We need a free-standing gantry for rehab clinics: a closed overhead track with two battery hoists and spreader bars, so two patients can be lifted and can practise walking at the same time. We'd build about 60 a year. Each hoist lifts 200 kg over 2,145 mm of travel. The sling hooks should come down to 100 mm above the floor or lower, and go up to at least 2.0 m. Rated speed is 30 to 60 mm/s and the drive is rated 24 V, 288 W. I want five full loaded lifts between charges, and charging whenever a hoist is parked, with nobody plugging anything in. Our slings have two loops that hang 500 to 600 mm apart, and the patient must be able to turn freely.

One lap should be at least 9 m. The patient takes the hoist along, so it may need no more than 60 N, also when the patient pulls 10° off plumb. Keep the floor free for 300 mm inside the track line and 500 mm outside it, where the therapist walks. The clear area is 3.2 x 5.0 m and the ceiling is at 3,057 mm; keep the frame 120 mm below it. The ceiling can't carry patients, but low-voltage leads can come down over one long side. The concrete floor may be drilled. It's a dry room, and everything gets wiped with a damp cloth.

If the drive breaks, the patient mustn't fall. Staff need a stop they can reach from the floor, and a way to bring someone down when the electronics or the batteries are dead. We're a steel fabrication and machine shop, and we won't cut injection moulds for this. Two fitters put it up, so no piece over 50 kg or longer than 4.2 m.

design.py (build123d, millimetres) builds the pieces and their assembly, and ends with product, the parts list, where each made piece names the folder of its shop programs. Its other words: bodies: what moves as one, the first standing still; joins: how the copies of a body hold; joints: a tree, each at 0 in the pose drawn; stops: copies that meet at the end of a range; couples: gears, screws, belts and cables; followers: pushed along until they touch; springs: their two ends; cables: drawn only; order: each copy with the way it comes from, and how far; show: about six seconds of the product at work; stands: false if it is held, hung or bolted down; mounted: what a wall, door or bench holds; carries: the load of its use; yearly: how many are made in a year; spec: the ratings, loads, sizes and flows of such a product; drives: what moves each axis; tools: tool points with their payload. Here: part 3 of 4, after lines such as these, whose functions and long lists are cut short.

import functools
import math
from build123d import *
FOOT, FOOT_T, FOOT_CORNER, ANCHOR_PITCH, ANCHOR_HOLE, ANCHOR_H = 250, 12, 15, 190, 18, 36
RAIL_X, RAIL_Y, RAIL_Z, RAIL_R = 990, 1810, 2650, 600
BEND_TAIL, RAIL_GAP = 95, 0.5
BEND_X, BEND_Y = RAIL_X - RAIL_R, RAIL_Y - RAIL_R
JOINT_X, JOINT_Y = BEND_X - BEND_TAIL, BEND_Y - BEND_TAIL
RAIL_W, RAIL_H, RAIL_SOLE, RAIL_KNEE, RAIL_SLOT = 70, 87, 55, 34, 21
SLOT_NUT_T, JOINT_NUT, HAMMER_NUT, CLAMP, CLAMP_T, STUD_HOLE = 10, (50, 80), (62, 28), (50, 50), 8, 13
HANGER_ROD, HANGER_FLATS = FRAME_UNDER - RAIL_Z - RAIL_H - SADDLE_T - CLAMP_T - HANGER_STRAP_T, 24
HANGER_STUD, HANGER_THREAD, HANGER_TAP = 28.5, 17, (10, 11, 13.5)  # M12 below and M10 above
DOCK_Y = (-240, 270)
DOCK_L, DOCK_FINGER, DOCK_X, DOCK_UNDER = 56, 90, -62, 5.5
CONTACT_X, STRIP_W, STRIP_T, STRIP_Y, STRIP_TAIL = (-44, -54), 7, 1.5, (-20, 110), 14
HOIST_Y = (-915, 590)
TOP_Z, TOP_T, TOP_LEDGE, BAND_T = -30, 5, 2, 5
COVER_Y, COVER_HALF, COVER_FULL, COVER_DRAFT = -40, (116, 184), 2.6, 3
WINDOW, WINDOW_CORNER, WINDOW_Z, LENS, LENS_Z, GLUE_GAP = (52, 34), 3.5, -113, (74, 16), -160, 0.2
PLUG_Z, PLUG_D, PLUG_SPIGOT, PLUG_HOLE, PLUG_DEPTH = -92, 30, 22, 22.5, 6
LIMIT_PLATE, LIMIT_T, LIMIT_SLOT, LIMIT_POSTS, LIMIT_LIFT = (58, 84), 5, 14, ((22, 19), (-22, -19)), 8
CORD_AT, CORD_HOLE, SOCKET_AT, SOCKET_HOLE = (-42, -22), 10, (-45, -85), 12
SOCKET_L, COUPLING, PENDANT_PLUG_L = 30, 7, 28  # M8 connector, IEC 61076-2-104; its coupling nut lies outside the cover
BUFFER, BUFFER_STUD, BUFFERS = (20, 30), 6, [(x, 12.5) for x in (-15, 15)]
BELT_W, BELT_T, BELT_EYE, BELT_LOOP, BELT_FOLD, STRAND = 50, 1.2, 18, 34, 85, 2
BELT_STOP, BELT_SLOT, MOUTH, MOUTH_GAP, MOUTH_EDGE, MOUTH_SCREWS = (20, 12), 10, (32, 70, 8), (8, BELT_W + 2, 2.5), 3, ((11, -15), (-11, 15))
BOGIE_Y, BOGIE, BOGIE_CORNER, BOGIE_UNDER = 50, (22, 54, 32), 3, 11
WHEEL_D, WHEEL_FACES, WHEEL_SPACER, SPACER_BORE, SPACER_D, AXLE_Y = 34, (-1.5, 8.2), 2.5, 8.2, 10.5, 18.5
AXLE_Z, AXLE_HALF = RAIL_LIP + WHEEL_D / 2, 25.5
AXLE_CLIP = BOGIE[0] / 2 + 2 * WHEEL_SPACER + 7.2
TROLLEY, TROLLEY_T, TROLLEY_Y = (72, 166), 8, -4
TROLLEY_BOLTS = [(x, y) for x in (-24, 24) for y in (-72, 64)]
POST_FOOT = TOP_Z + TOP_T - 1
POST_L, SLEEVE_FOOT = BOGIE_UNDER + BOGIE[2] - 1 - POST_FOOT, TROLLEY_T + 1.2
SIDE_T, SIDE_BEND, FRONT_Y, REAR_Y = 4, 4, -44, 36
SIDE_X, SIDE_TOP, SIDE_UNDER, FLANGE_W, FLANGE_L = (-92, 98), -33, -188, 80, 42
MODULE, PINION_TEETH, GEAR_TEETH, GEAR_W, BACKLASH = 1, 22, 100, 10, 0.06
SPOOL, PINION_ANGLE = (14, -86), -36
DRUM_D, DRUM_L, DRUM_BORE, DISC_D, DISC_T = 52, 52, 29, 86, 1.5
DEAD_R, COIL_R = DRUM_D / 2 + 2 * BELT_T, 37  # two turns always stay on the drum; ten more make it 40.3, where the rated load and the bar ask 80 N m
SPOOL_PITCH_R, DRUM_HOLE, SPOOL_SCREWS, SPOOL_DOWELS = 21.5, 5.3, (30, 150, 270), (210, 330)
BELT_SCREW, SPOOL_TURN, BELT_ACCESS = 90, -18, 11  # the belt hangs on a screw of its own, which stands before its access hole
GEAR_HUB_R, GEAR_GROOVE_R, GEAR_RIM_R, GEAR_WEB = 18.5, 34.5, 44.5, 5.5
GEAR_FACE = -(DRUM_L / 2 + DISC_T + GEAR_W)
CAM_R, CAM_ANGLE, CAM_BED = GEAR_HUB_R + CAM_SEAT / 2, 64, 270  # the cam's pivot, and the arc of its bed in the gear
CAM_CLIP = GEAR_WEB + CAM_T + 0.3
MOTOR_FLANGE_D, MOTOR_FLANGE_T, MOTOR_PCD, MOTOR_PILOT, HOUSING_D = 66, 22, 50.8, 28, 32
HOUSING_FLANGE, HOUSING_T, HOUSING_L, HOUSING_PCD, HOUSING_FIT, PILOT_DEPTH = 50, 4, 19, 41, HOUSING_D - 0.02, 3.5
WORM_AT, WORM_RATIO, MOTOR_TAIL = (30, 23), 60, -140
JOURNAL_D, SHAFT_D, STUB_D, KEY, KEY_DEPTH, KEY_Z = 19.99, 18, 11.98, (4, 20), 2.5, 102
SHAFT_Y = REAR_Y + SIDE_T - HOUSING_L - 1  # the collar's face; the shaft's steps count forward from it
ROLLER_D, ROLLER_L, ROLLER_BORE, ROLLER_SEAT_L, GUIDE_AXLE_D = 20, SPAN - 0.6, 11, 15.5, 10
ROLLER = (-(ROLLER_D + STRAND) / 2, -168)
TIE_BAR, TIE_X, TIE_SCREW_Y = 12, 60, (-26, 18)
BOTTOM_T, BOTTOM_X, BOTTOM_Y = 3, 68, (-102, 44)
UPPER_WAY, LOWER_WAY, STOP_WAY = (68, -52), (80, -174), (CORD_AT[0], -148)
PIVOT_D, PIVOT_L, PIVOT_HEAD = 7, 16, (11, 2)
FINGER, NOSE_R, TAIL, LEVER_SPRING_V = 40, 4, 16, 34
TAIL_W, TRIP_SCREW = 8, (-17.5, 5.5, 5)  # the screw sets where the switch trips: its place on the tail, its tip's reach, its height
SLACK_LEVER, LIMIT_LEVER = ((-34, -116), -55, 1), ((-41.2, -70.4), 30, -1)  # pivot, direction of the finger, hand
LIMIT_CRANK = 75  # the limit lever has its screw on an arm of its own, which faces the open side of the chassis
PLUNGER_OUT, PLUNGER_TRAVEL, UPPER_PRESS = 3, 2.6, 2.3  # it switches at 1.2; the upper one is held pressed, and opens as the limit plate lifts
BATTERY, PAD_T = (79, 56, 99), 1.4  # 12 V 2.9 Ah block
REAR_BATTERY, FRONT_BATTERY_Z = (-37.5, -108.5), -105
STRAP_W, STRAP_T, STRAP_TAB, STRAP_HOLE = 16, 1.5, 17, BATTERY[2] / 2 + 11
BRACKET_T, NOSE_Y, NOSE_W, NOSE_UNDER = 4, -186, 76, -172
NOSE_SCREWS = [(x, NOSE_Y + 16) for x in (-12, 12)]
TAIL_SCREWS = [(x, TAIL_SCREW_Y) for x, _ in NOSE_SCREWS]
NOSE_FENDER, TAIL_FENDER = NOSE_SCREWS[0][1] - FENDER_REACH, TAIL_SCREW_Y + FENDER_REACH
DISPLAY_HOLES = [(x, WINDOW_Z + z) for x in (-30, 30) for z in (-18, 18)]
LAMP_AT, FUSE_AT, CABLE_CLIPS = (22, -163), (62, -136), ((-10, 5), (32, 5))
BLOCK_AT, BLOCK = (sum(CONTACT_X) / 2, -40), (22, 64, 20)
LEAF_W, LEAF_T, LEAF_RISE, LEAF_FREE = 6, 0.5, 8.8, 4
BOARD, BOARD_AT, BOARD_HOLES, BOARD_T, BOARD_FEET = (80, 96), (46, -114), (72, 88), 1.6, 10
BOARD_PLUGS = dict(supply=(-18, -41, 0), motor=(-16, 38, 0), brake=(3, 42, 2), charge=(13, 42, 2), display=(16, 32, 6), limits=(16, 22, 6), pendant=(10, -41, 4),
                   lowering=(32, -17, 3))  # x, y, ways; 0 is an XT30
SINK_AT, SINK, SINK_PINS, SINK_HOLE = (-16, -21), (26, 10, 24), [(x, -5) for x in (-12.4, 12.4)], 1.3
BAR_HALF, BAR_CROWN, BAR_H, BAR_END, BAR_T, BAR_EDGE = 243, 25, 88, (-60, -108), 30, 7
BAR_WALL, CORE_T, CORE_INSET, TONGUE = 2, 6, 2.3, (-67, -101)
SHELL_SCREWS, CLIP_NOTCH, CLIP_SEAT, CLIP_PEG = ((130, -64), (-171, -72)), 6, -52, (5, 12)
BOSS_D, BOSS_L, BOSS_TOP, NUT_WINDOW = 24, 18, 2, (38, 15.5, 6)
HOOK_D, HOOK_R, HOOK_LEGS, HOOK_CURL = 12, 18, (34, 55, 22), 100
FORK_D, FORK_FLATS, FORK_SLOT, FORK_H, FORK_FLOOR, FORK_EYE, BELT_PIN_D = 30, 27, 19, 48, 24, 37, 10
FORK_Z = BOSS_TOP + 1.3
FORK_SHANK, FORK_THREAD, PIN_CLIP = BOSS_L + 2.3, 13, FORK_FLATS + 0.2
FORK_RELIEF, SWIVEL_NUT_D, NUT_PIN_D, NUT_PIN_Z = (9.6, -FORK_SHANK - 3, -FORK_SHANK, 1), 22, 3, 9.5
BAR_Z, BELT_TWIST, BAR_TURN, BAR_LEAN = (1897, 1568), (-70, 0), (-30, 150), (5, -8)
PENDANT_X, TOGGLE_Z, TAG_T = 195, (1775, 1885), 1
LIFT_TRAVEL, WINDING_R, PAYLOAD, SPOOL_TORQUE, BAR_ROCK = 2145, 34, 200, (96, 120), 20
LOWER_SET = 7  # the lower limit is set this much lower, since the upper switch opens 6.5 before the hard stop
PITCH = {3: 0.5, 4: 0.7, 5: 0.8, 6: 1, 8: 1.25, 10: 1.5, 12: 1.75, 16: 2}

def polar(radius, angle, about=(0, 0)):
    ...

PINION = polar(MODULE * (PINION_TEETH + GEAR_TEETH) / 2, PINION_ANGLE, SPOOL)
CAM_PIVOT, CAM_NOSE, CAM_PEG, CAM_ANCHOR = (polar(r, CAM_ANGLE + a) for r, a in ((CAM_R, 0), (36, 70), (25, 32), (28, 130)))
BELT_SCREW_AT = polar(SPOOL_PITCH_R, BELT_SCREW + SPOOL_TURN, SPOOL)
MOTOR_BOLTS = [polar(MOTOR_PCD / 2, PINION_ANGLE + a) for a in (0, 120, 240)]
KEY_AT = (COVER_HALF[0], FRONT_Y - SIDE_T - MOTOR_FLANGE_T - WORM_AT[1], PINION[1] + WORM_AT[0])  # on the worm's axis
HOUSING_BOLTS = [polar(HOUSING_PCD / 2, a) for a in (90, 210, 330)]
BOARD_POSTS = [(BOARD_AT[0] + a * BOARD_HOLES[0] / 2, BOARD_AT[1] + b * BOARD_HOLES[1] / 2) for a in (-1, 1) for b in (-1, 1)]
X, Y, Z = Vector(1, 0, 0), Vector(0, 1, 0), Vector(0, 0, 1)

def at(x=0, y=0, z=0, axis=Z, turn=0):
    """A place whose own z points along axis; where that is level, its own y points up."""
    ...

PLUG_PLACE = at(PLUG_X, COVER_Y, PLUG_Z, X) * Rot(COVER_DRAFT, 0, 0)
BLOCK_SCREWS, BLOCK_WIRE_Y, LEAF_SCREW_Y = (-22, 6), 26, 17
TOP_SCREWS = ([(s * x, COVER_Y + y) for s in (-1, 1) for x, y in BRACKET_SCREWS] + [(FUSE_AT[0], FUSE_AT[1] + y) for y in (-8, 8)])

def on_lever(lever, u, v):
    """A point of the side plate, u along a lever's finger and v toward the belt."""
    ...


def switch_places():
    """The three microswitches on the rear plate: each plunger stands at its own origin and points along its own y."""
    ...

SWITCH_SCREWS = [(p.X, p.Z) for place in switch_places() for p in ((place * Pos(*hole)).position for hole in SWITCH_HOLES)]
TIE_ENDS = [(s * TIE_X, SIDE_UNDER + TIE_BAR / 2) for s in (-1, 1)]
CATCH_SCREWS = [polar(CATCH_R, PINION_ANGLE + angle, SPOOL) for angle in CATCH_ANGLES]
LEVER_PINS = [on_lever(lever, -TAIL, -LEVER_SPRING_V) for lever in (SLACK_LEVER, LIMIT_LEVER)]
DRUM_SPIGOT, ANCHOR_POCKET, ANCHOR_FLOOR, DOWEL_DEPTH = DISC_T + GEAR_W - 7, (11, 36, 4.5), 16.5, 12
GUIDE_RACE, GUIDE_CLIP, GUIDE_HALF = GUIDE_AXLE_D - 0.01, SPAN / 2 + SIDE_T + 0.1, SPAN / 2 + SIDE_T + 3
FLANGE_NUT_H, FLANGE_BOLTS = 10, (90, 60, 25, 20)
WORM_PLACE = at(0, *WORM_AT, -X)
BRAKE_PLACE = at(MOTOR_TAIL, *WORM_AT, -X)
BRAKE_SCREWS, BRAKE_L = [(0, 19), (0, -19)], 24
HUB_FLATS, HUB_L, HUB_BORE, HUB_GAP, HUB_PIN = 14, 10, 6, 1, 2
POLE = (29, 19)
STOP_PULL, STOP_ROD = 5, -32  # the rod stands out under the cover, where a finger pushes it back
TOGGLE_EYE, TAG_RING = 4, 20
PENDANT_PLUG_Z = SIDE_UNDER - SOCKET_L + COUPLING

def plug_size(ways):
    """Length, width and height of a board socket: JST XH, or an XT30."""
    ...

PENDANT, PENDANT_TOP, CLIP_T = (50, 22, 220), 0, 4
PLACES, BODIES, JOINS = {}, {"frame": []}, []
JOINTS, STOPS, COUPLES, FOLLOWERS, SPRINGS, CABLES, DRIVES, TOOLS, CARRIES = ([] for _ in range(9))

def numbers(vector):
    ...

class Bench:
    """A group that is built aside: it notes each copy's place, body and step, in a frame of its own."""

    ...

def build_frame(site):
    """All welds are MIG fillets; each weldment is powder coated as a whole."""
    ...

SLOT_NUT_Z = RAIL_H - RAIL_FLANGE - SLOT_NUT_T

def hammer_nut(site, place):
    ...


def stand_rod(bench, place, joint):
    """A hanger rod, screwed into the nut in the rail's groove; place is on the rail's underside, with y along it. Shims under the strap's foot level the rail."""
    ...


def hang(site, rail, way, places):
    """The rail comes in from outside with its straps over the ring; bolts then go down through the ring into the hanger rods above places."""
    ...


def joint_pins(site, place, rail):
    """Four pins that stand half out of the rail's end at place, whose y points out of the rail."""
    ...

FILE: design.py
def build_rail(site):
    """The long rails are hung first, the hoists run into their open ends, and the two U ends close the loop."""
    waiting = {}  # the long rails' pins, by the bend that is driven onto them
    for k, a in enumerate((-1, 1), 1):
        side = site.aside(f"rail side {k}", Pos(a * RAIL_X, 0, RAIL_Z))
        rail = side.put("Long rail", at(z=RAIL_H / 2, turn=90))
        side.put("Joint nut", Pos(0, 0, SLOT_NUT_Z), Y * (JOINT_Y + 50))
        rods = [stand_rod(side, Location(), False)]
        for turn in (0, 180):
            end = Rot(0, 0, turn) * Pos(0, JOINT_Y)
            waiting[turn, -a if turn else a] = joint_pins(side, end, rail)
            rods.append(stand_rod(side, end, True))  # drawn tight once the bend is home
        hang(site, side, X * (a * 150), rods)

    for k, y in enumerate(DOCK_Y, 1):
        dock = site.aside(f"dock {k}", Pos(RAIL_X, y, RAIL_Z))
        body = dock.put("Charging dock")
        dock.drive("Dock strip", [Pos(x, STRIP_Y[0], DOCK_UNDER) for x in CONTACT_X], -25, glue=body)
        hammer_nut(site, dock.place)
        site.fit(dock, X * -90)
        site.put("Clamp plate", dock.place * Pos(0, 0, RAIL_H + 6), Z * 10, X * 90)
        site.put("Screw M10x30", dock.place * Pos(0, 0, RAIL_H + 6 + CLAMP_T), Z * 35)
        site.put("Charger plug", dock.place * Pos(BLOCK_AT[0], *DOCK_LEADS[k - 1][-1]) * Pos(0, 0, 32), Z * -10)
        for x, s in zip(CONTACT_X, (1, -1)):
            lane = BLOCK_AT[0] + 1.3 * s
            dock.wire(2.6, "black", (x, STRIP_Y[0], DOCK_UNDER + STRIP_TAIL), (x, STRIP_Y[0], 24), (lane, STRIP_Y[0], 35), *[(lane, *yz) for yz in DOCK_LEADS[k - 1]])

    for n, b in ((1, -1), (2, 1)):
        hoist = build_hoist(site, n)
        site.fit(hoist, Y * (b * (JOINT_Y + 200) - HOIST_Y[n - 1]))

    for k, turn in enumerate((180, 0), 1):
        end = site.aside(f"rail end {k}", Rot(0, 0, turn) * Pos(0, 0, RAIL_Z))
        rail = end.put("Short rail", Pos(0, RAIL_Y, RAIL_H / 2))
        rods = []
        for a in (-1, 1):
            joint, centre = at(a * JOINT_X, RAIL_Y, turn=-90 * a), (a * BEND_X, BEND_Y)
            pins = joint_pins(end, joint, rail)
            end.put("Rail bend", at(*centre, RAIL_H / 2, turn=45 - 45 * a), X * (a * 60), press=pins + waiting[turn, a])
            middle = at(*centre, turn=90 - 45 * a) * Pos(RAIL_R, 0)
            end.step([end.copy("Joint nut", middle * Pos(0, 0, SLOT_NUT_Z))], Y * -(BEND_TAIL + 50), turn={"at": end.point(*centre), "axis": [0, 0, 1], "angle": -45 * a})
            rods += [stand_rod(end, joint, True), stand_rod(end, middle, False)]
        hang(site, end, Vector(*polar(80, turn + 90)), rods)


# The chargers' leads, as (y, z) from each dock up to its plug in the ceiling.
DOCK_LEADS = ([(-20, 106), (70, 108), (84, 154), (0, 166), (-64, 132), (-80, 96), (-110, 96), (-44, 198), (60, 212), (62, 316), (122, 344), (154, 436)],
              [(-20, 112), (-50, 134), (-118, 98), (-176, 96), (-236, 124), (-250, 98), (-96, 118), (-186, 186), (-74, 220), (-48, 250), (-108, 320), (8, 374), (-14, 436)])


def bearing(bench, size, place, move, inner_body, housing, join="press"):
    outer, _ = bench.unit({f"Bearing {size} outer": None, f"Bearing {size} inner": inner_body}, place, move)
    JOINS.append([outer, housing, join])


STEER_PLAY = 6  # the posts swivel all round; their range is what the straight rail leaves them
STEER_BEND = round(math.degrees(math.atan(BOGIE_Y / RAIL_R)), 1)


def build_trolley(hoist, n):
    """Two posts stand in the top plate's holes. The trolley plate is lowered over them and bolted to the chassis, and each post takes a sleeve and a bogie."""
    face, trolley = TOP_Z + TOP_T, hoist.aside("trolley")
    plate = trolley.put("Trolley plate", Pos(0, 0, face))
    bogies = {end: hoist.aside(end, at(0, s * BOGIE_Y, turn=90 - 90 * s), f"{end} bogie {n}") for end, s in (("front", -1), ("rear", 1))}
    for (end, bogie), y in zip(bogies.items(), (-BOGIE_Y, BOGIE_Y)):
        trolley.put("Flanged bush", Pos(0, y, face), Z * -15, press=plate)
        hoist.put("Bogie post", Pos(0, y, POST_FOOT), Z * 75, body=bogie.body)
        trolley.joint("hinge", bogie.body, (0, y, POST_FOOT + 5), Z, f"{end} steer {n}", range=[-STEER_PLAY, STEER_PLAY])
    hoist.fit(trolley, Z * 75)
    for x, y in TROLLEY_BOLTS:
        for piece, z in (("Washer M8", 0), ("Lock nut M8", -1.6)):
            hoist.put(piece, at(x, y, TOP_Z - SIDE_T + z, -Z), X * math.copysign(35, x))
    hoist.drive("Bolt M8x30", [Pos(*p, face + TROLLEY_T) for p in TROLLEY_BOLTS], 35)
    for end, bogie in bogies.items():
        bogie.steps = hoist.steps
        bogie.put("Post sleeve", Pos(0, 0, POST_FOOT + SLEEVE_FOOT), Z * 65)
        build_bogie(bogie, end, n)


def build_bogie(bogie, end, n):
    """Four load wheels, with 265 N on each at the rated load; guide wheels between the ribs and rollers in the slot take a slanting pull."""
    block = bogie.aside("block")
    body = block.put("Bogie", Pos(0, 0, BOGIE_UNDER))
    for side, y in zip("ab", (-AXLE_Y, AXLE_Y)):
        above, below = Pos(0, y, BOGIE_UNDER + BOGIE[2]), at(0, y, BOGIE_UNDER, -Z)
        block.put("Wheel spacer", above, Z * 10)
        wheel = block.aside(f"guide {side}", above * at(0, 0, WHEEL_SPACER + 7, -Z), f"{end} guide {n}{side}")
        bearing(wheel, 608, Location(), Z * 12, bogie.body, wheel.put("Guide wheel"), "snap")
        wheel.put("O-ring", Pos(0, 0, 3.5), in_place="opened")
        block.fit(wheel, Z * 15)
        block.put("Screw M8x20", above * Pos(0, 0, WHEEL_SPACER + 7), Z * 25)
        block.joint("hinge", wheel.body, above.position + Z * 6, Z)
        roller = f"{end} roller {n}{side}"
        block.put("Wheel spacer", below, Z * -10)
        block.unit({"Bearing 688 outer": roller, "Bearing 688 inner": None}, below * Pos(0, 0, WHEEL_SPACER), Z * -10)
        block.put("Wheel spacer", below * Pos(0, 0, WHEEL_SPACER + 5), Z * -10)
        block.put("Screw M8x20", below * Pos(0, 0, 2 * WHEEL_SPACER + 5), Z * -25)
        block.joint("hinge", roller, below.position - Z * 5, Z)
    bogie.fit(block, Z * 50)
    bogie.put("Bogie pin", at(-BOGIE[0] / 2, 0, AXLE_Z, X), X * 30, press=body)  # the wheels shut it in
    for axle, y in zip(("ab", "cd"), (-AXLE_Y, AXLE_Y)):
        bogie.put("Wheel axle", at(0, y, AXLE_Z, X), X * 40)
        for side, a in zip(axle, (-1, 1)):
            place = at(a * BOGIE[0] / 2, y, AXLE_Z, X * a)
            bogie.put("Wheel spacer", place, X * (a * 20))
            wheel = bogie.aside(f"wheel {side}", place * Pos(0, 0, WHEEL_SPACER), f"{end} wheel {n}{side}")
            tread = wheel.put("Load wheel")
            bearing(wheel, 608, Location(), Z * 12, bogie.body, tread, "snap")
            bogie.fit(wheel, X * (a * 20))
            bogie.put("Wheel spacer", place * Pos(0, 0, WHEEL_SPACER + 7), X * (a * 20))
            bogie.put("E-clip 6", at(a * AXLE_CLIP, y, AXLE_Z, X * a, -90), Z * 30)
            bogie.joint("hinge", wheel.body, place.position + X * (a * 6), X)
            COUPLES.append({"follows": wheel.body, "drive": f"travel {n}.slide", "friction": True, "between": ["Long rail-2", tread]})


def front(xz, y, turn=0):
    """A place on a chassis axis, facing forward."""
    return at(xz[0], y, xz[1], -Y, turn)


def rear(xz, y, turn=0):
    return at(xz[0], y, xz[1], Y, turn)


CAM_SWING, SLACK_SWING, LIMIT_SWING = 19.9, 15, 12.5


def build_spool(hoist, n):
    spool = hoist.aside("spool", front(SPOOL, 0, SPOOL_TURN), f"spool {n}")
    half, web = DRUM_L / 2, DRUM_L / 2 + DISC_T + GEAR_WEB
    drum = spool.put("Spool drum")
    bearing(spool, 6804, Pos(0, 0, -half), Z * -12, hoist.body, drum)
    spool.put("Guide disc", Pos(0, 0, half), Z * 10)
    wheel = spool.aside("gear", Pos(0, 0, half + DISC_T))
    gear = wheel.put("Spool gear")
    wheel.put("Cam pin", Pos(*CAM_PIVOT), Z * -15)
    spool.fit(wheel, Z * 10)
    spool.drive("Spring pin 5x16", [Pos(*polar(SPOOL_PITCH_R, a), web - 16.3) for a in SPOOL_DOWELS], 25, press=drum)
    spool.put("Guide disc", Pos(0, 0, -half - DISC_T), Z * -10)
    spool.drive("Screw M5x60", [at(*polar(SPOOL_PITCH_R, a), -half - DISC_T, -Z) for a in SPOOL_SCREWS], 65)
    spool.put("Bearing sleeve", Pos(0, 0, 7 - half), Z * 60, body=hoist.body)
    bearing(spool, 6804, Pos(0, 0, half + DRUM_SPIGOT), Z * 12, hoist.body, gear)

    body = f"overspeed cam {n}"
    cam = spool.put("Overspeed cam", Pos(0, 0, web + 0.15), Z * 10, body=body)
    spool.put("Neck pin 3x10", Pos(*CAM_PEG, web + 0.3), Z * 10, body=body, press=cam)
    spool.put("E-clip 6", at(*CAM_PIVOT, half + DISC_T + CAM_CLIP, turn=CAM_ANGLE - 80), Vector(*polar(10, CAM_ANGLE + 100)), Z * 10)
    spool.put("Neck pin 3x16", Pos(*CAM_ANCHOR, half + DISC_T), Z * 15, press=gear)
    spool.spring("Cam spring", Vector(*CAM_ANCHOR, web + 7.5), body, Vector(*CAM_PEG, web + 7.5), Z * 10)
    spool.joint("hinge", body, (*CAM_PIVOT, web + 2), -Z, range=[0, CAM_SWING])
    STOPS.extend({"joint": body, "at": angle, "between": [cam, gear]} for angle in (0, CAM_SWING))

    spool.put("Spool axle", Pos(0, 0, -REAR_Y), Z * -90, body=hoist.body)
    spool.put("Spool spacer", Pos(0, 0, -GEAR_FACE), Z * 15, body=hoist.body)
    return spool, gear


def build_drive(hoist, n):
    """The front plate with motor, brake and pinion; then the spool and the belt's roller."""
    shaft_body, rotor_body, outer = f"pinion {n}", f"rotor {n}", FRONT_Y - SIDE_T
    hoist.put("Front plate", Pos(0, FRONT_Y))
    hoist.put("Catch ring", rear(SPOOL, FRONT_Y, 180 - PINION_ANGLE), Y * 15)
    hoist.drive("Screw M5x10", [front(p, outer) for p in CATCH_SCREWS], 15)
    for piece, place in (("Large grommet", UPPER_WAY), ("Small grommet", LOWER_WAY), ("Small grommet", STOP_WAY)):
        hoist.put(piece, front(place, FRONT_Y), in_place="opened")
    flange = hoist.put("Motor flange", front(PINION, outer), Y * -10)
    hoist.put("Needle bearing HK2020", front(PINION, FRONT_Y), Y * 25, press=flange)

    motor = hoist.aside("motor", front(PINION, outer - MOTOR_FLANGE_T))
    mesh = Rot(0, 0, PINION_ANGLE + 180 + 180 / PINION_TEETH)
    case, output, rotor = motor.step([motor.copy("Motor case"), motor.copy("Motor output", mesh, shaft_body), motor.copy("Motor rotor", WORM_PLACE, rotor_body)])
    hub = motor.put("Brake hub", BRAKE_PLACE * Pos(0, 0, HUB_GAP), X * -20, body=rotor_body)
    motor.drive("Spring pin 2x12", [BRAKE_PLACE * at(0, -6, HUB_GAP + HUB_L / 2, Y)], 15, rotor_body, press=hub)
    motor.unit({"Brake": None, "Brake disc": rotor_body}, BRAKE_PLACE, X * -20)
    motor.drive("Screw M3x30", [BRAKE_PLACE * Pos(*p, BRAKE_L) for p in BRAKE_SCREWS], 35)
    motor.joint("hinge", rotor_body, (-30, *WORM_AT), X)
    hoist.fit(motor, Y * -20)
    hoist.drive("Screw M6x35", [rear((PINION[0] + x, PINION[1] + z), FRONT_Y) for x, z in MOTOR_BOLTS], 40)

    pinion = hoist.aside("pinion", front(PINION, SHAFT_Y) * mesh, shaft_body)
    shaft = pinion.put("Drive shaft")
    pinion.put("Key", at(STUB_D / 2 - KEY_DEPTH, 0, KEY_Z, X), X * 10)
    hoist.fit(pinion, Y * 60)
    hoist.joint("hinge", shaft_body, front(PINION, FRONT_Y - 10).position, -Y)
    hoist.put("Thrust washer", rear(PINION, SHAFT_Y + 0.1), Y * 25)

    spool, gear = build_spool(hoist, n)
    hoist.fit(spool, Y * 5, Vector(-4, 0, 3), Y * 100)
    roller = hoist.aside("roller", front(ROLLER, TROLLEY_Y), f"guide roller {n}")
    barrel = roller.put("Guide roller")
    for s in (-1, 1):
        roller.put("Needle bearing HK1015", at(0, 0, s * (ROLLER_L / 2 - ROLLER_SEAT_L), Z * s), Z * (s * 20), press=barrel)
    roller.put("Guide axle", Location(), Z * 95, body=hoist.body)
    hoist.fit(roller, Y * 90)
    hoist.joint("hinge", roller.body, front(ROLLER, REAR_Y - 8).position, Y)
    for x, z in TIE_ENDS:
        hoist.put("Tie bar", Pos(x, TROLLEY_Y, z), Z * -20)
    hoist.drive("Screw M5x12", [front(p, outer) for p in TIE_ENDS], 15)

    per_degree = math.radians(WINDING_R)
    paid = RAIL_Z + LIMIT_Z + LIMIT_LIFT - BELT_FOLD - belt_pin_z(n)
    hoist.joint("hinge", spool.body, front(SPOOL, DRUM_L / 2 - 3.5).position, -Y, range=[math.ceil(-paid / per_degree), math.ceil((LIFT_TRAVEL + LOWER_SET - paid) / per_degree)])
    hoist.joint("cord", f"belt end {n}", (0, 0, ROLLER[1]), -Z, f"lift {n}", range=[-paid, LIFT_TRAVEL + LOWER_SET + 1 - paid])
    COUPLES.extend([{"follows": f"lift {n}", "drive": spool.body, "ratio": per_degree, "drum": f"Guide disc-{2 * n}"},  # it winds on the drum, between the two discs
                    {"follows": shaft_body, "drive": spool.body, "ratio": -GEAR_TEETH / PINION_TEETH, "between": [shaft, gear]},
                    {"follows": rotor_body, "drive": shaft_body, "ratio": WORM_RATIO, "between": [rotor, output], "unit": True}])
    DRIVES.append({"joint": spool.body, "by": [case, rotor], "rated": SPOOL_TORQUE[0], "peak": SPOOL_TORQUE[1], "speed": 66, "brake": True})  # 22 N m at 12 A, times 4.55 and 0.96; peak at 15 A


LIMIT_Z = SIDE_UNDER - BOTTOM_T - PIVOT_L - LIMIT_T


def belt_pin_z(n):
    return BAR_Z[n - 1] + FORK_Z + FORK_EYE


def plunger_joint(hoist, place, body, pressed, switch, plunger, pusher):
    ends = [-pressed, round(PLUNGER_TRAVEL - pressed, 1)]
    hoist.joint("slide", body, place.position, place.position - (place * Pos(Y)).position, range=ends)
    STOPS.extend({"joint": body, "at": depth, "between": [plunger, switch]} for depth in ends)
    FOLLOWERS.append({"joint": body, "between": [plunger, pusher], "toward": -1})


def build_chassis(hoist, n):
    """The rear plate closes the drive; then the belt's levers, and the bottom plate with the upper limit and the stop switch."""
    outer = REAR_Y + SIDE_T
    back = hoist.aside("rear plate")
    plate = back.put("Rear plate", Pos(0, REAR_Y))
    housing = back.put("Bearing housing", rear(PINION, outer), Y * 25)
    back.put("Needle bearing HK2016", rear(PINION, outer + 2 - HOUSING_L), Y * 25, press=housing)
    back.drive("Screw M4x8", [rear(PINION, outer + HOUSING_T) * Pos(*p) for p in HOUSING_BOLTS], 12)
    back.drive("Neck pin 3x24", [front(p, outer) for p in LEVER_PINS], 10, press=plate)
    for piece, place in (("Large grommet", UPPER_WAY), ("Small grommet", LOWER_WAY)):
        back.put(piece, rear(place, REAR_Y), in_place="opened")
    switches = []
    for name, pressed, place in zip(("slack", "lower", "upper"), (0, 0, UPPER_PRESS), switch_places()):
        body = f"{name} switch {n}"
        parts = back.step([back.copy("Switch body", place), back.copy("Switch plunger", place * Pos(0, -pressed), body)], Y * -30)
        switches.append((place, body, pressed, *parts))
    back.drive("Screw M3x14", [front(p, REAR_Y - 10.3) for p in SWITCH_SCREWS], 20)
    hoist.fit(back, Y * 40)
    hoist.drive("Screw M5x12", [rear(p, outer) for p in TIE_ENDS], 15)
    hoist.put("Large washer M8", rear(SPOOL, outer), Y * 10)
    hoist.put("Bolt M8x16", rear(SPOOL, outer + 2), Y * 20)
    for s in (-1, 1):
        hoist.put("E-clip 8", at(ROLLER[0], TROLLEY_Y + s * GUIDE_CLIP, ROLLER[1], Y * s, 90), Z * -30)

    for piece, lever, crank, switch, swing in (("Slack lever", SLACK_LEVER, 0, switches[0], SLACK_SWING), ("Limit lever", LIMIT_LEVER, LIMIT_CRANK, switches[1], LIMIT_SWING)):
        pivot, angle, hand = lever
        arm = hoist.aside(piece.lower(), front(pivot, REAR_Y, angle))
        body = f"{piece.lower()} {n}"
        arm.put(piece, Pos(0, 0, 0.2), body=body)
        screw, = arm.drive("Set screw M4x10", [Rot(0, 0, hand * crank) * at(TRIP_SCREW[0], hand * (10 - TRIP_SCREW[1]), TRIP_SCREW[2] + 0.2, Y * hand)], 10, body)
        arm.put("Pivot post", Pos(0, 0, BOTTOM_T), Z * 25)
        u, w = polar(-14, angle)
        hoist.fit(arm, Vector(u, 0, w), Y * -30, X * -110)
        hoist.put("Countersunk screw M4x10", rear(pivot, outer), Y * 15)
        hoist.spring("Lever spring", *(front(on_lever(lever, -TAIL, -LEVER_SPRING_V), REAR_Y - 17).position, body, front(on_lever(lever, -TAIL, 0), REAR_Y - 17).position), Vector(u, 0, w), X * -50)
        hoist.joint("hinge", body, front(pivot, REAR_Y - 9).position, Y * -hand, range=[-5, swing], holds_by="load")  # the belt holds it against its spring
        plunger_joint(hoist, *switch, screw)

    bottom = hoist.aside("bottom plate", Pos(0, 0, SIDE_UNDER))
    floor = bottom.put("Bottom plate", Pos(0, 0, -BOTTOM_T))
    switch, rod = bottom.unit({"Stop switch": None, "Stop rod": f"stop cord {n}"}, Pos(*CORD_AT), Z * 20)
    bottom.put("Pendant socket", Pos(*SOCKET_AT), Z * (SOCKET_L + 5))
    for piece, place in (("Thin nut M12", CORD_AT), ("Socket nut", SOCKET_AT)):
        bottom.put(piece, at(*place, -BOTTOM_T, -Z), Z * -SOCKET_L)
    mouth = bottom.put("Belt mouth", Pos(0, 0, -BOTTOM_T - MOUTH[2]), Z * -10)
    bottom.drive("Screw M4x10", [Pos(*p) for p in MOUTH_SCREWS], 20)
    body = f"limit plate {n}"
    posts = [bottom.put(piece, Pos(*p, -PIVOT_L), Z * 25, body=body) for piece, p in zip(("Limit post", "Pivot post"), LIMIT_POSTS)]
    for p in LIMIT_POSTS:
        spring = bottom.put("Plate spring", at(*p, -BOTTOM_T, -Z), Z * -20)
        SPRINGS.append({"copy": spring, "from": [hoist.body, bottom.point(*p, -BOTTOM_T)], "to": [body, bottom.point(*p, -BOTTOM_T - PIVOT_L)]})
    feeler = bottom.put("Limit plate", Pos(0, 0, LIMIT_Z - SIDE_UNDER), Z * -10, body=body)
    bottom.drive("Countersunk screw M4x10", [at(*p, LIMIT_Z - SIDE_UNDER, -Z) for p in LIMIT_POSTS], 15, body)
    hoist.fit(bottom, Vector(0, -9.5, -0.2), Z * -40)  # the limit post's head slides in over its switch
    hoist.drive("Screw M4x10", [at(x, y, SIDE_UNDER - BOTTOM_T, -Z) for x, _ in TIE_ENDS for y in TIE_SCREW_Y], 15)
    bottom.joint("slide", body, (*LIMIT_POSTS[0], -1.5), Z, range=[0, LIMIT_LIFT])
    STOPS.extend([{"joint": body, "at": 0, "between": [posts[0], floor]}, {"joint": body, "at": LIMIT_LIFT, "between": [feeler, mouth]}])
    FOLLOWERS.append({"joint": body, "between": [feeler, f"Belt end-{n}"], "toward": -1})
    plunger_joint(hoist, *switches[2], posts[0])
    bottom.joint("slide", f"stop cord {n}", (*CORD_AT, -3), -Z, range=[0, STOP_PULL], holds_by=[switch, rod])
    STOPS.extend({"joint": f"stop cord {n}", "at": pull, "between": [rod, switch]} for pull in (0, STOP_PULL))


def strap_battery(bench, place, wall):
    """A battery on its foam pad against the wall at place, under a strap."""
    out = (place * Pos(Z)).position - place.position
    bench.put("Foam pad", place, out * 10, glue=wall)
    bench.put("Battery", Pos(place.position + out * (PAD_T + BATTERY[1] / 2)), out * 30)
    bench.put("Battery strap", place, out * 65)
    bench.drive("Screw M4x5", [place * Pos(0, s * STRAP_HOLE, STRAP_T) for s in (-1, 1)], 12)


BOARD_PLACE = rear(BOARD_AT, REAR_Y + SIDE_T + BOARD_FEET)


def plug_name(kind, ways):
    return f"{kind} XH{ways}" if ways else f"{kind} XT30"

def build_top(hoist, n):
    """The rear battery and the board, then the top plate with what hangs from it, and the trolley."""
    outer = REAR_Y + SIDE_T
    strap_battery(hoist, rear(REAR_BATTERY, outer), f"Rear plate-{n}")
    hoist.drive("Hex spacer", [rear(p, outer) for p in BOARD_POSTS], 10)
    control = hoist.aside("board", BOARD_PLACE * Pos(0, 0, BOARD_T))
    board = control.put("Control board", Pos(0, 0, -BOARD_T))
    control.put("Heat sink", Pos(*SINK_AT), Z * 10, solder=board)
    for x, y, ways in BOARD_PLUGS.values():
        socket, _ = control.unit({plug_name("Socket", ways): None, plug_name("Plug", ways): None}, Pos(x, y), Z * 10)
        JOINS.append([socket, board, "solder"])
    hoist.fit(control, Y * 20)
    hoist.drive("Screw M3x6", [rear(p, outer + BOARD_FEET + BOARD_T) for p in BOARD_POSTS], 10)

    top, face = hoist.aside("top plate"), TOP_Z + TOP_T
    lid = top.put("Top plate", Pos(0, 0, TOP_Z))
    top.put("Edge band", Pos(0, 0, TOP_Z), Z * 10, glue=lid)
    top.drive("Cable clip", [Pos(*p, TOP_Z) for p in CABLE_CLIPS], -15, glue=lid)  # keep the leads off the spool
    top.put("Contact block", Pos(*BLOCK_AT, face), Z * 10)
    top.drive("Tapping screw 4.2x16", [at(BLOCK_AT[0], BLOCK_AT[1] + y, TOP_Z, -Z) for y in BLOCK_SCREWS], 20)
    top.drive("Contact leaf", [Pos(x, BLOCK_AT[1], face + BLOCK[2]) for x in CONTACT_X], 10)
    top.drive("Tapping screw 2.9x9.5", [Pos(x, BLOCK_AT[1] + LEAF_SCREW_Y, face + BLOCK[2] + LEAF_T) for x in CONTACT_X], 15)
    nose = top.aside("nose")
    bracket = nose.put("Nose bracket", Pos(0, NOSE_Y))
    nose.drive("Hex spacer", [front(p, NOSE_Y - BRACKET_T) for p in DISPLAY_HOLES], 10)
    nose.put("Display", front((0, WINDOW_Z), NOSE_Y - BRACKET_T - BOARD_FEET), Y * -10)
    nose.drive("Screw M3x6", [front(p, NOSE_Y - BRACKET_T - BOARD_FEET - BOARD_T) for p in DISPLAY_HOLES], 15)
    nose.put("Lamp", front(LAMP_AT, NOSE_Y - BRACKET_T), Y * -20)
    nose.put("Thin nut M8", rear(LAMP_AT, NOSE_Y), Y * 20)
    strap_battery(nose, rear((0, FRONT_BATTERY_Z), NOSE_Y), bracket)
    top.fit(nose, Z * -20)
    top.put("Fuse holder", Pos(*FUSE_AT, TOP_Z), Z * -10)
    for turn in (0, 180):
        top.put("Cover bracket", at(0, COVER_Y, turn=turn), Z * -10)
    top.drive("Screw M4x10", [Pos(*p, face) for p in TOP_SCREWS], 15)
    top.drive("Buffer bracket", [at(0, NOSE_FENDER, face, turn=180), at(0, TAIL_FENDER, face)], 10)
    top.drive("Screw M4x16", [Pos(*p, face + BRACKET_T) for p in NOSE_SCREWS + TAIL_SCREWS], 20)
    top.drive("Lock nut M4", [at(*p, TOP_Z, -Z) for p in TAIL_SCREWS], 10)
    top.drive("Bumper", [at(x, TAIL_FENDER, face + z, Y) for x, z in BUFFERS], 10)
    hoist.fit(top, Z * 170)

    build_trolley(hoist, n)


# Supply rails of each hoist
#   24 V, 15 A: two 12 V 2.9 Ah batteries in series, a 20 A fuse in their link; plus runs through the red cord's switch to plug J1,
#     so the cord cuts motor and brake, and the brake closes. Pulled right down and held, the switch feeds J1 again, and its second pole
#     signals on J8 (1 mA): the load is then lowered whatever the controller does, within the current limit and the limit switches.
#   5 V, 0.05 A: regulator U1, for the controller, current limit, display, lamp and pendant. Idle, the controller switches the display off
#   27.3 V, 0.3 A: 29.7 V charger in the ceiling, dock strips, contact leaves, plug J4, float regulator U5 and Q9; by J8 to the batteries' side of the cord's switch.
# Loads and inputs
#   motor, 12 A rated: relays K1 and K2 reverse it, Q1 ramps it, and U3 limits it to 15 A; J2, two cores of 1.5 mm2.
#   brake, 0.3 A: fed from the motor's leads, so that it closes whenever both relays drop; J3.   display and lamp: J5.
#   upper limit switch, in series with K1's coil; lower limit and slack belt switches, with K2's: J6.   pendant, whose keys carry the coils' current: J7.
# Without power, a hexagon key through the cover turns the worm against the closed brake (1 N m) and winds the load down.
def build_loom(hoist):
    def plug(name, shift=0.0):
        x, y, ways = BOARD_PLUGS[name]
        return tuple((BOARD_PLACE * Pos(x + shift, y, BOARD_T + plug_size(ways)[2] + 3)).position)

    def through(start, behind, way, i, j, until):
        """From a plug back to the plane behind, across to a lane of a grommet, and forward along that lane."""
        x, z = way[0] + 2.1 * i, way[1] + 2.1 * j
        return [start, (start[0], behind, start[2]), (x, behind, z), (x, until, z)]

    _, motor_y, motor_z = KEY_AT
    for colour, s in (("red", 1), ("blue", -1)):
        y, z = motor_y + 4 * s, motor_z + 20
        hoist.wire(2.6, colour, *through(plug("motor", 2.5 * s), 75, UPPER_WAY, -s, 3, y), (PINION[0] - 9, y, z), (PINION[0] - 19, y, z))
    brake_x, nose_face = PINION[0] + MOTOR_TAIL - 16, NOSE_Y - BRACKET_T
    hoist.wire(3, "black", *through(plug("brake"), 74, UPPER_WAY, -3, 1, motor_y), (brake_x, motor_y, -50), (brake_x, motor_y, motor_z + 25))
    hoist.wire(3.4, "grey", *through(plug("display", -2.5), 79, UPPER_WAY, -1, -3, -112), (56, -140, -90), (54, nose_face - 7.5, WINDOW_Z), (34, nose_face - 7.5, WINDOW_Z))
    hoist.wire(2.4, "grey", *through(plug("display", 5), 83, UPPER_WAY, 1, -3, -116), (62, -135, -110), (55, -142, LAMP_AT[1]), (LAMP_AT[0], -150, LAMP_AT[1]), (LAMP_AT[0], nose_face + 16, LAMP_AT[1]))
    for (colour, s), x in zip((("red", 1), ("black", -1)), CONTACT_X):
        y = BLOCK_AT[1] + BLOCK_WIRE_Y
        hoist.wire(1.5, colour, *through(plug("charge", 1.25 * s), 69, UPPER_WAY, -3, -1 + s / 2, 2 * s), (44, 2 * s, -38), (-20, 2 * s, -38), (x, 2 * s, -40), (x, y, -40), (x, y, TOP_Z + TOP_T + BLOCK[2]))
    slack, lower, upper = (((place * Pos(10, -9)).position + Y * -5.15) for place in switch_places())
    hoist.wire(2.4, "white", *through(plug("limits", 5), 91, UPPER_WAY, -1, -1, 8), (44, 8, -38), (-76, 8, -38), (slack.X, 4, slack.Z), slack)
    hoist.wire(2.4, "white", *through(plug("limits", 0), 87, UPPER_WAY, -1, 1, 12), (44, 12, -38), (-20, 12, -38), (lower.X, 12, lower.Z), lower)
    hoist.wire(2.4, "white", *through(plug("limits", -5), 87, UPPER_WAY, 3, -1, 10), (86, 10, -100), (84, 10, -146), (upper.X, 10, upper.Z), upper)

    rear_y, rear_z = REAR_Y + SIDE_T + PAD_T + BATTERY[1] / 2 + POLE[1], REAR_BATTERY[1] + BATTERY[2] / 2 + 7
    nose_y, nose_z = NOSE_Y + PAD_T + BATTERY[1] / 2 + POLE[1], FRONT_BATTERY_Z + BATTERY[2] / 2 + 7
    plus_x, minus_x, lane = REAR_BATTERY[0] + POLE[0], REAR_BATTERY[0] - POLE[0], (UPPER_WAY[0] + 6.3, UPPER_WAY[1] + 2.1)
    hoist.wire(2.6, "red", (plus_x, rear_y, rear_z), (plus_x, rear_y, -42), (50, rear_y, -42), (lane[0], rear_y - 4, lane[1]), (lane[0], -104, lane[1]), (FUSE_AT[0], -114, -44), (FUSE_AT[0], FUSE_AT[1] + 14, -44))
    hoist.wire(2.6, "red", (FUSE_AT[0], FUSE_AT[1] - 14, -44), (FUSE_AT[0], -163, -44), (POLE[0], -163, -38), (POLE[0], nose_y, -37), (POLE[0], nose_y, nose_z))
    minus = plug("supply", 2.5)
    hoist.wire(2.6, "black", (minus_x, rear_y, rear_z), (minus_x, rear_y, -42), (-30, 104, -44), (20, 100, -70), (minus[0], 86, minus[2]), minus)
    stop_x, stop_z = CORD_AT[0], SIDE_UNDER + 28
    hoist.wire(2.6, "red", (-POLE[0], nose_y, nose_z), (-POLE[0], nose_y, -37), (-50, nose_y, -37), (-48, -132, STOP_WAY[1]), (stop_x, -70, STOP_WAY[1]), (stop_x, CORD_AT[1] - 6, STOP_WAY[1]), (stop_x, CORD_AT[1] - 6, stop_z))
    hoist.wire(2.6, "red", *through(plug("supply", -2.5), 75, LOWER_WAY, -1, -0.5, -6), (40, -34, -150), (-26, -34, -148), (stop_x, CORD_AT[1] + 6, -148), (stop_x, CORD_AT[1] + 6, stop_z))
    hoist.wire(2, "orange", *through(plug("lowering", 2.5), 87, LOWER_WAY, -0.5, 1.3, -6), (40, -39, -145), (-30, -39, -144), (stop_x, CORD_AT[1], -144), (stop_x, CORD_AT[1], stop_z))
    hoist.wire(2, "brown", *through(plug("lowering", -2.5), 83, LOWER_WAY, 0.3, -1.7, -10), (40, -40, -153), (-26, -40, -152), (stop_x + 2.4, CORD_AT[1] - 6, -152), (stop_x + 2.4, CORD_AT[1] - 6, stop_z))
    hoist.wire(3.4, "grey", *through(plug("pendant"), 79, LOWER_WAY, 1, 0, -70), (40, SOCKET_AT[1], -163), (*SOCKET_AT, -162), (*SOCKET_AT, SIDE_UNDER + 12))


def build_hoist(site, n):
    """Every screw that goes into metal and has no lock nut is set with thread locker."""
    hoist = site.aside(f"hoist {n}", Pos(RAIL_X, HOIST_Y[n - 1], RAIL_Z), f"hoist {n}")
    way, room = (-1, 1)[n - 1], HOIST_Y[1] + NOSE_FENDER - HOIST_Y[0] - TAIL_FENDER - BUFFER[1]
    to_bend = way * BEND_Y - HOIST_Y[n - 1]
    site.joint("turn-slide", hoist.body, (BEND_X, HOIST_Y[n - 1], RAIL_Z + AXLE_Z), Y, f"travel {n}", about=[0, 0, 1],
               range={"slide": sorted([to_bend, -way * room]), "turn": sorted([0, 90 * way])}, after=into_bend(n))
    STOPS.append({"joint": f"travel {n}.slide", "at": -way * room, "between": ["Bumper-1", "Buffer bracket-3"][::-way]})
    build_drive(hoist, n)
    build_chassis(hoist, n)
    build_top(hoist, n)
    build_loom(hoist)
    # The belt's loop is fed up through the mouth and laid in the drum's pocket from the open side; its screw goes in past the board, and it is wound on under power.
    hoist.put("Belt coil", front(SPOOL, 0, SPOOL_TURN), body=f"spool {n}", in_place="wound")
    hoist.put("Screw M5x60", rear(BELT_SCREW_AT, DRUM_L / 2 + DISC_T), Y * 120, body=f"spool {n}")
    shell = hoist.aside("cover")
    cover = shell.put("Cover")
    for piece in ("Lamp lens", "Window pane"):
        shell.put(piece, Location(), Y * -20, glue=cover)
    hoist.fit(shell, Z * -200)
    for turn in (0, 180):
        place = at(0, COVER_Y, turn=turn) * Pos(0, -COVER_Y) * PLUG_PLACE
        hoist.drive("Cover plug", [place], 12)
        hoist.drive("Cover screw", [place * Pos(0, 0, 2.5 - PLUG_DEPTH)], 15)
    hoist.put("Pendant plug", Pos(*SOCKET_AT, PENDANT_PLUG_Z), Z * -15)
    return hoist


def into_bend(n):
    return {f"travel {n}.slide": (-BEND_Y, BEND_Y)[n - 1] - HOIST_Y[n - 1], f"front steer {n}": -STEER_BEND, f"rear steer {n}": STEER_BEND}


def build_bar(site, n):
    """The belt's end, the spreader bar on its swivel, the pendant and the red cord."""
    hoist = Bench(f"hoist {n}", Pos(RAIL_X, HOIST_Y[n - 1], RAIL_Z), f"hoist {n}")
    belt = Bench(f"belt {n}", at(RAIL_X, HOIST_Y[n - 1], belt_pin_z(n), turn=BELT_TWIST[n - 1]), f"belt end {n}")
    hoist.steps = belt.steps = site.steps
    fork = Bench(f"fork {n}", belt.place * Rot(0, BAR_LEAN[n - 1], 0) * Pos(0, 0, -FORK_EYE - FORK_Z), f"fork {n}")
    bar = Bench(f"bar {n}", fork.place * Rot(0, 0, BAR_TURN[n - 1]), f"bar {n}")
    belt.put("Belt end", Location(), Z * -100)
    belt.joint("hinge", fork.body, (0, 0, 0), Y, f"rock {n}", range=[-BAR_ROCK - BAR_LEAN[n - 1], BAR_ROCK - BAR_LEAN[n - 1]], holds_by="load")  # the bar settles like a balance
    fork.joint("hinge", bar.body, (0, 0, BOSS_TOP - 4), Z, f"swivel {n}", holds_by="hand")

    core = bar.put("Bar core", at(0, CORE_T / 2, 0, -Y))
    boss = bar.put("Swivel boss", Pos(0, 0, BOSS_TOP - BOSS_L), Z * 35, weld=core)  # TIG
    hooks = [bar.put("Sling hook", at(s * (BAR_HALF + 4 + HOOK_D / 2), 0, TONGUE[0], Y * -s), X * (s * 60), weld=core) for s in (-1, 1)]
    bar.put("Flanged bush", at(0, 0, BOSS_TOP, -Z), Z * 15, press=boss)
    bar.put("Flanged bush", Pos(0, 0, BOSS_TOP - BOSS_L), Z * -10, Y * 30, press=boss)
    unturned = Rot(0, 0, -BAR_TURN[n - 1])
    nut = bar.put("Swivel nut", unturned * at(0, 0, FORK_Z - FORK_SHANK, -Z), Y * 30, body=fork.body)
    bar.put("Swivel fork", unturned * Pos(0, 0, FORK_Z), Z * 55, body=fork.body)
    bar.drive("Spring pin 3x20", [unturned * at(0, -10, FORK_Z - FORK_SHANK - NUT_PIN_Z, Y)], 25, fork.body, press=nut)
    for out in (-Y, Y):
        bar.drive("Hex spacer", [at(axis=out) * Pos(*p, CORE_T / 2) for p in SHELL_SCREWS], 10)
        back = bar.put("Bar shell", at(axis=out), out * 30)
        bar.drive("Shell screw", [at(axis=out) * Pos(*p, BAR_T / 2) for p in SHELL_SCREWS], 10)
    belt.fit(bar, Z * -40)
    belt.put("Belt pin", at(0, -FORK_FLATS / 2, 0, Y), Y * -35, body=fork.body)
    belt.put("E-clip 8", at(0, PIN_CLIP - FORK_FLATS / 2, 0, Y), X * 25, body=fork.body)
    TOOLS.append({"on": core, "at": bar.point(0, 0, TONGUE[1] - HOOK_R + HOOK_D / 2), "payload_kg": PAYLOAD})
    CARRIES.append({"on": hooks, "newtons": round(PAYLOAD * 9.81)})

    slant = math.degrees(math.asin((COIL_R + ROLLER_D / 2) / math.dist(SPOOL, ROLLER)) - math.atan2(SPOOL[0] - ROLLER[0], SPOOL[1] - ROLLER[1]))
    radii = [DEAD_R + STRAND / 2, (DEAD_R + COIL_R) / 2, *[COIL_R - STRAND / 2] * 2]
    course = [(polar(r, slant + 90 * k, SPOOL), polar(1, slant + 90 * k + 90)) for k, r in enumerate(radii, -1)]
    course += [(polar((ROLLER_D + STRAND) / 2, slant, ROLLER), polar(1, slant - 90)), ((0, ROLLER[1]), (0, -1))]
    for y in sorted(range((STRAND - BELT_W) // 2, BELT_W // 2, STRAND), key=abs):
        through = [[hoist.body, hoist.point(x, y, z), [u, 0, w]] for (x, z), (u, w) in course]
        CABLES.append({"d": STRAND, "finish": "black fabric", "through": [*through, [belt.body, belt.point(0, 0.7 * y, BELT_FOLD), [0, 0, -1]]]})

    handset = bar.aside("pendant", Pos(PENDANT_X, 0))
    handset.steps = site.steps
    _, clip = handset.unit({"Pendant": None, "Pendant clip": None}, Location(), Z * 50, Y * 80)
    JOINS.append([clip, back, "snap"])
    hanging = [[belt.body, numbers(belt.place.position + point), list(way)] for point, way in PENDANT_LEADS[n - 1]]
    coiled = [[hoist.body, hoist.point(*COIL_START), [0, 0.08, -1]], *hanging]
    ends = [hoist.body, hoist.point(*SOCKET_AT, PENDANT_PLUG_Z - PENDANT_PLUG_L), [0, 0, -1]], [bar.body, handset.point(0, BAR_T / 2 + 14, PENDANT_TOP), handset.way(-Z)]
    CABLES.append({"d": 4, "finish": "dark grey rubber", "through": [ends[0], *coiled, ends[1]]})
    CABLES.append({"d": 12, "finish": "dark grey rubber", "through": coiled[:5]})

    cord = Bench(f"cord {n}", hoist.place * at(*CORD_AT, turn=-40), f"stop cord {n}")
    cord.steps, drop = site.steps, TOGGLE_Z[n - 1] - RAIL_Z
    eye = at(0, 0, drop + TOGGLE_EYE, -Y, -48)
    ends = [cord.put("Stop toggle", Pos(0, 0, drop), in_place="tied"), cord.put("Stop tag", eye * Pos(0, -TAG_RING), Z * -100 - X * 40)]
    cord.put("Tag ring", eye * at(0, -TAG_RING / 2, 0, X), in_place="opened", linked=ends)
    cord.wire(3, "red", (0, 0, SIDE_UNDER + STOP_ROD), (0, 0, drop + 2 * TOGGLE_EYE))


# Each pendant's lead runs straight down to its coil, and hangs beside the belt in a loop, as points and directions from the belt pin.
COIL_START = (-42, -60, -565)
PENDANT_LEADS = ([((-40, -42, 0), (0, 0.05, -1)), ((-42, -32, -200), (0, 0, -1)), ((-26, -56, -290), (0.6, -0.8, 0)), ((-48, -100, -190), (-0.2, -0.05, 1)), ((-58, -122, -80), (0, -0.1, 1)), ((-28, -166, -6), (0.6, -0.8, 0))],
                 [((-8, -40, 100), (0, 0.02, -1)), ((-40, -24, -110), (-0.5, 0.2, -0.8)), ((-110, 6, -170), (-0.85, 0.5, 0)), ((-150, 20, -70), (-0.1, 0.1, 1)), ((-166, 48, -6), (-0.5, 0.85, 0))])

gantry = Bench("")
build_frame(gantry)
build_rail(gantry)
build_bar(gantry, 1)
build_bar(gantry, 2)


def copies(piece, shape):
    return [place * shape for place in PLACES[piece]]


def named(*pieces):
    return [f"{piece}-{k + 1}" for piece in pieces for k in range(len(PLACES[piece]))]


def made(material, finish, *names, **words):
    return {name: {"folder": name.lower().replace(" ", "_"), "material": material, "finish": finish, **words} for name in names}


def bought(name, material, finish, grams, *threads, **words):
    return {"bought": name, "material": material, "finish": finish, "grams": grams, **({"threads": list(threads)} if threads else {}), **words}


def thread(male, d, start, end, pitch=None, place=Location()):
    return {"male": male, "d": d, "pitch": pitch or PITCH[d], "from": numbers((place * Pos(0, 0, start)).position), "to": numbers((place * Pos(0, 0, end)).position)}


WHITE, STEEL, STRONG_STEEL = "white paint", "mild steel S235", "structural steel S355"
GEAR_MOTOR = "DC motor 24 V 12 A with worm gearbox 60:1, 22 N m at 50 rpm, hollow shaft 12, hexagon socket 6 for hand winding"
BRAKE = "spring-applied brake 24 V 7 W, 1 N m"
MICROSWITCH = "V3 microswitch with lead, 5 A, 1 N, total travel 2.6"
STOP_SWITCH = "two-pole pull-cord switch 24 V 20 A, on, latching off, momentary on"
BELT = "polyester webbing belt 50 x 1.2 x 2700 with sewn loops and stop, 20 kN"
HANDSET = "two-button pendant IP66 with clip and coiled lead"
STANDARD = {"Bolt M8x30": "ISO4017 M8x30", "Bolt M8x16": "ISO4017 M8x16", "Bogie pin": "ISO2338 8x22", "Socket nut": "ISO4035 M8x1", "Screw M4x16": "ISO7380 M4x16",
            "Screw M10x30": "ISO7380 M10x30", "Screw M8x20": "ISO7380 M8x20", "Screw M6x35": "ISO7380 M6x35", "Screw M5x10": "ISO4762 M5x10", "Screw M4x5": "ISO7380 M4x5",
            "Screw M5x60": "ISO4762 M5x60", "Screw M5x12": "ISO4762 M5x12", "Screw M4x10": "ISO7380 M4x10", "Screw M4x8": "ISO7380 M4x8",
            "Countersunk screw M4x10": "ISO10642 M4x10", "Screw M3x30": "ISO4762 M3x30", "Screw M3x14": "ISO7380 M3x14", "Screw M3x6": "ISO7380 M3x6",
            "Tapping screw 4.2x16": "TAPPING 4.2x16", "Tapping screw 2.9x9.5": "TAPPING 2.9x9.5",
            "Nut M16": "ISO4032 M16", "Lock nut M4": "ISO10511 M4", "Lock nut M8": "ISO7040 M8", "Thin nut M12": "ISO4035 M12x1", "Thin nut M8": "ISO4035 M8x0.75",
            "Washer M16": "ISO7089 M16", "Washer M8": "ISO7089 M8",
            "E-clip 8": "DIN6799 8", "E-clip 6": "DIN6799 6", "O-ring": "ORING 28x3",
            "Bearing 608 inner": "BEARING 608", "Bearing 608 outer": "BEARING 608", "Bearing 6804 inner": "BEARING 6804", "Bearing 6804 outer": "BEARING 6804",
            "Bearing 688 inner": "BEARING 688", "Bearing 688 outer": "BEARING 688"}

product = {
    "name": "Loop-rail patient lift gantry with two hoists",
    "yearly": 60,
    "pieces": {
        **made(STEEL, WHITE, "Column", "Nut bar", "Column cap", "Foot plate", "Gusset", "Long beam", "Cross beam", "End arm", "Side arm", "Outrigger", "Knee brace", "Long head plate", "Cross head plate",
               "Knee plate", "Tip plate", "Root plate", "Ring side", "Ring corner", "Ring stub", "Ring end", "Backing plate"),
        **made(STRONG_STEEL, WHITE, "Joint saddle"),
        **made("aluminium 6063-T6", WHITE, "Long rail", "Short rail", "Rail bend"),
        **made(STEEL, "zinc steel", "Hammer nut", threads=[thread(False, 10, 0, SLOT_NUT_T)]),
        **made(STRONG_STEEL, "zinc steel", "Joint nut", threads=[thread(False, 12, 0, SLOT_NUT_T)]),
        **made(STRONG_STEEL, "zinc steel", "Clamp plate", "Hanger strap"),
        **made("alloy steel 42CrMo4", "blackened steel", "Hanger rod",  # sold tempered
               threads=[thread(True, 12, HANGER_THREAD - HANGER_STUD, -HANGER_STUD), thread(False, 10, HANGER_ROD, HANGER_ROD - HANGER_TAP[1])]),
        **made(STEEL, WHITE, "Buffer bracket"),
        **made(STEEL, "zinc steel", "Beam sleeve", "Hanger sleeve", "Splice bar",
               "Trolley plate", "Bogie", "Front plate", "Rear plate", "Guide disc", "Battery strap", "Nose bracket", "Cover bracket"),
        **made("free-cutting steel 11SMnPb30", "zinc steel", "Wheel spacer", "Post sleeve", "Spool spacer", "Bearing sleeve", "Spool drum", "Guide roller", "Brake hub"),
        **made("alloy steel 42CrMo4", "blackened steel", "Bogie post", "Wheel axle", "Spool axle", "Overspeed cam", "Cam pin", "Catch ring"),  # sold tempered
        **made("case-hardening steel 16MnCr5", "steel", "Drive shaft", "Spool gear", "Guide axle"),
        **made("aluminium 6061-T6", "aluminium", "Motor flange", "Bearing housing", "Tie bar", "Limit post"),
        **made("aluminium 5052-H32", "dark grey paint", "Top plate"),
        **made("aluminium 5052-H32", "aluminium", "Bottom plate"),
        **made(STRONG_STEEL, "chrome", "Bar core", "Sling hook", "Swivel boss"),  # 147 MPa in a hook's bow at the rated load; the two hold 11 kN
        **made("stainless steel 303", "stainless steel", "Belt pin", "Pivot post"),
        **made("stainless steel 303", "stainless steel", "Swivel fork", threads=[thread(True, 12, FORK_RELIEF[1], -FORK_SHANK - FORK_THREAD)]),
        **made("stainless steel 303", "stainless steel", "Swivel nut", threads=[thread(False, 12, 0, FORK_THREAD)]),
        **made("brass C260", "nickel", "Dock strip"),
        **made("phosphor bronze", "phosphor bronze", "Contact leaf", flexible=True),
        **made("spring steel", "steel", "Lever spring", "Cam spring", "Plate spring"),
        **made("ABS V0", "white plastic", "Cover"),
        **made("ABS", "#1c2f96 plastic", "Bar shell"),
        **made("PP", "#e9a9a8 plastic", "Stop tag"),
        **made("acetal (POM)", "white plastic", "Load wheel", "Guide wheel", "Cover plug", "Limit plate", "Belt mouth"),
        **made("PA12", "white plastic", "Charging dock", "Slack lever", "Limit lever"),
        **made("PA12", "black plastic", "Contact block"),
        **made("resin", "#1a1418 clear plastic", "Lamp lens"),
        **made("resin", "#5c5a5c clear plastic", "Window pane"),
        **made("FR4", "green plastic", "Control board"),
        **{name: {"bought": size} for name, size in STANDARD.items()},
        "Cover screw": {"bought": "ISO7380 M4x8", "finish": "blackened steel"},
        "Shell screw": {"bought": "ISO7380 M3x6", "finish": "#1c2f96 paint"},
        "Floor anchor": bought("bonded floor anchor stud M16", "steel", "zinc steel", 55, thread(True, 16, 0, ANCHOR_H)),
        **{f"Flange bolt M10x{length}": bought(f"serrated flange bolt DIN 6921 M10 x {length}, 8.8", "steel", "blackened steel", round(16 + 0.55 * length), thread(True, 10, min(0, 32 - length), -length))
           for length in FLANGE_BOLTS},
        "Flange nut": bought("serrated flange nut DIN 6923 M10", "steel", "blackened steel", 12, thread(False, 10, 0, FLANGE_NUT_H)),
        "Edge band": bought("square rubber cord 5 x 5, spliced to a ring", "rubber EPDM", "dark grey rubber", 30),
        "Cable clip": bought("self-adhesive cable clip 21 x 10", "PA6", "white plastic", 1),
        "Joint pin": bought("spring pin ISO 8752 5 x 40", "spring steel", "blackened steel", 4),
        **{f"Spring pin {d}x{length}": bought(f"spring pin ISO 8752 {d} x {length}", "spring steel", "blackened steel", grams) for d, length, grams in ((5, 16, 1.6), (3, 20, 0.7), (2, 12, 0.2))},
        **{f"Neck pin 3x{length}": bought(f"grooved pin with neck DIN 1469 3 x {length}", "steel", "zinc steel", round(0.05 * length, 1)) for length in (10, 16, 24)},
        "Set screw M4x10": bought("socket set screw M4 x 10, flat point", "steel", "blackened steel", 0.7, thread(True, 4, 0, -10, -PITCH[4])),
        "Key": bought("parallel key DIN 6885 A 4 x 4 x 20", "steel C45", "steel", 2),
        "Large washer M8": bought("washer ISO 7093 M8", "steel", "zinc steel", 6),
        "Large washer M12": bought("washer ISO 7093 M12", "steel", "zinc steel", 22),
        "Thrust washer": bought("thrust washer 20 x 30 x 0.8, PTFE-lined", "phosphor bronze", "bronze", 3),
        "Flanged bush": bought("flanged plain bush 14 x 16 x 9, PTFE-lined", "phosphor bronze", "bronze", 5),
        "Needle bearing HK2020": bought("needle bearing HK2020, 20 x 26 x 20", "bearing steel 100Cr6", "steel", 24),
        "Needle bearing HK2016": bought("needle bearing HK2016, 20 x 26 x 16", "bearing steel 100Cr6", "steel", 19),
        "Needle bearing HK1015": bought("needle bearing HK1015, 10 x 14 x 15", "bearing steel 100Cr6", "steel", 6),
        "Bumper": bought("rubber buffer 20 x 30 with M6 stud", "rubber", "black rubber", 17, thread(True, 6, 0, -BUFFER_STUD)),
        "Large grommet": bought("grommet for a hole of 24 in plate of 4", "rubber", "black rubber", 2),
        "Small grommet": bought("grommet for a hole of 15 in plate of 4", "rubber", "black rubber", 1),
        "Hex spacer": bought("hexagon spacer M3 x 10, male and female", "brass C360", "nickel", 2, thread(True, 3, 0, -4), thread(False, 3, BOARD_FEET, BOARD_FEET - 6)),
        "Motor case": bought(GEAR_MOTOR, "aluminium A380", "dark grey paint", 1500, *[thread(False, 6, 0, 12, place=Pos(*p)) for p in MOTOR_BOLTS],
                             *[thread(False, 3, 0, -8, place=BRAKE_PLACE * Pos(*p)) for p in BRAKE_SCREWS]),
        "Motor output": bought(GEAR_MOTOR, "phosphor bronze", "bronze", 230),
        "Motor rotor": bought(GEAR_MOTOR, "steel", "steel", 730),
        "Brake": bought(BRAKE, "steel", "zinc steel", 260),
        "Brake disc": bought(BRAKE, "steel", "blackened steel", 20),
        "Battery": bought("sealed lead-acid battery 12 V 2.9 Ah", "ABS", "dark grey plastic", 1200),
        "Foam pad": bought("self-adhesive foam pad 50 x 80 x 2", "foam", "black rubber", 1),
        "Fuse holder": bought("blade fuse holder with brass inserts and fuse 20 A 32 V", "PA6", "black plastic", 12, *[thread(False, 4, 0, -7, place=Pos(0, y)) for y in (-8, 8)]),
        "Switch body": bought(MICROSWITCH, "PBT-GF30", "black plastic", 7),
        "Switch plunger": bought(MICROSWITCH, "acetal (POM)", "red plastic", 0.2),
        "Stop switch": bought(STOP_SWITCH, "PBT-GF30", "black plastic", 18, thread(True, 12, 0, -10, 1)),
        "Stop rod": bought(STOP_SWITCH, "acetal (POM)", "red plastic", 2),
        "Stop toggle": bought("red pull-cord toggle", "PP", "#c8202a plastic", 8),
        "Tag ring": bought("split ring 20 x 1.2", "spring steel", "nickel", 0.6),
        "Pendant socket": bought("keyed bulkhead socket M8, 4 poles", "brass C360", "nickel", 12, thread(True, 8, 0, -SOCKET_L, 1)),
        "Pendant plug": bought("keyed plug M8, 4 poles, with coupling nut, on the pendant's lead", "PVC", "grey plastic", 5, thread(False, 8, 0, -COUPLING, 1)),
        "Charger plug": bought("DC plug 2 A, to the 29.7 V 0.3 A charger in the ceiling", "PVC", "black plastic", 8),
        "Pendant": bought(HANDSET, "ABS", "white plastic", 150),
        "Pendant clip": bought(HANDSET, "PA6", "dark grey plastic", 12),
        "Display": bought("LCD module 68 x 44, I2C, 5 V 0.1 W", "glass", "#5c5a5c plastic", 30),
        "Lamp": bought("panel LED 8 mm, red and green, 5 V 0.05 W", "PC", "green plastic", 2, thread(True, 8, 0, -16, 0.75)),
        "Heat sink": bought("clip-on heat sink for TO-220, 26 x 10 x 24, with solder pins", "aluminium 6063-T6", "black paint", 7),
        **{plug_name(kind, ways): bought(f"JST XH connector, {ways} poles, 3 A" if ways else "XT30 connector, 15 A", "PA6", "white plastic" if ways else "yellow plastic", 1)
           for kind in ("Socket", "Plug") for ways in (0, 2, 3, 4, 6)},
        "Belt coil": bought(BELT, "fabric", "black fabric", 110),
        "Belt end": bought(BELT, "fabric", "black fabric", 15),
    },
    "bodies": BODIES,
    "joins": JOINS,
    "joints": JOINTS,
    "stops": STOPS,
    "couples": COUPLES,
    "followers": FOLLOWERS,
    "springs": SPRINGS,
    "drives": DRIVES,
    "tools": TOOLS,
    "cables": CABLES,
    "order": gantry.steps,
    "carries": CARRIES,
    "stands": False,  # the load hangs outside the feet, which are anchored
    "mounted": named("Foot plate", "Floor anchor", "Charger plug"),
    "show": [{"move": {"spool 1": 1700, "spool 2": 1100}, "seconds": 1.8},
             {"move": {"spool 1": 600, "spool 2": 0, "swivel 1": 100, "swivel 2": 30, **into_bend(1), **into_bend(2)}, "seconds": 2},
             {"move": {"travel 1.turn": -90, "travel 2.turn": 90}, "seconds": 2}],
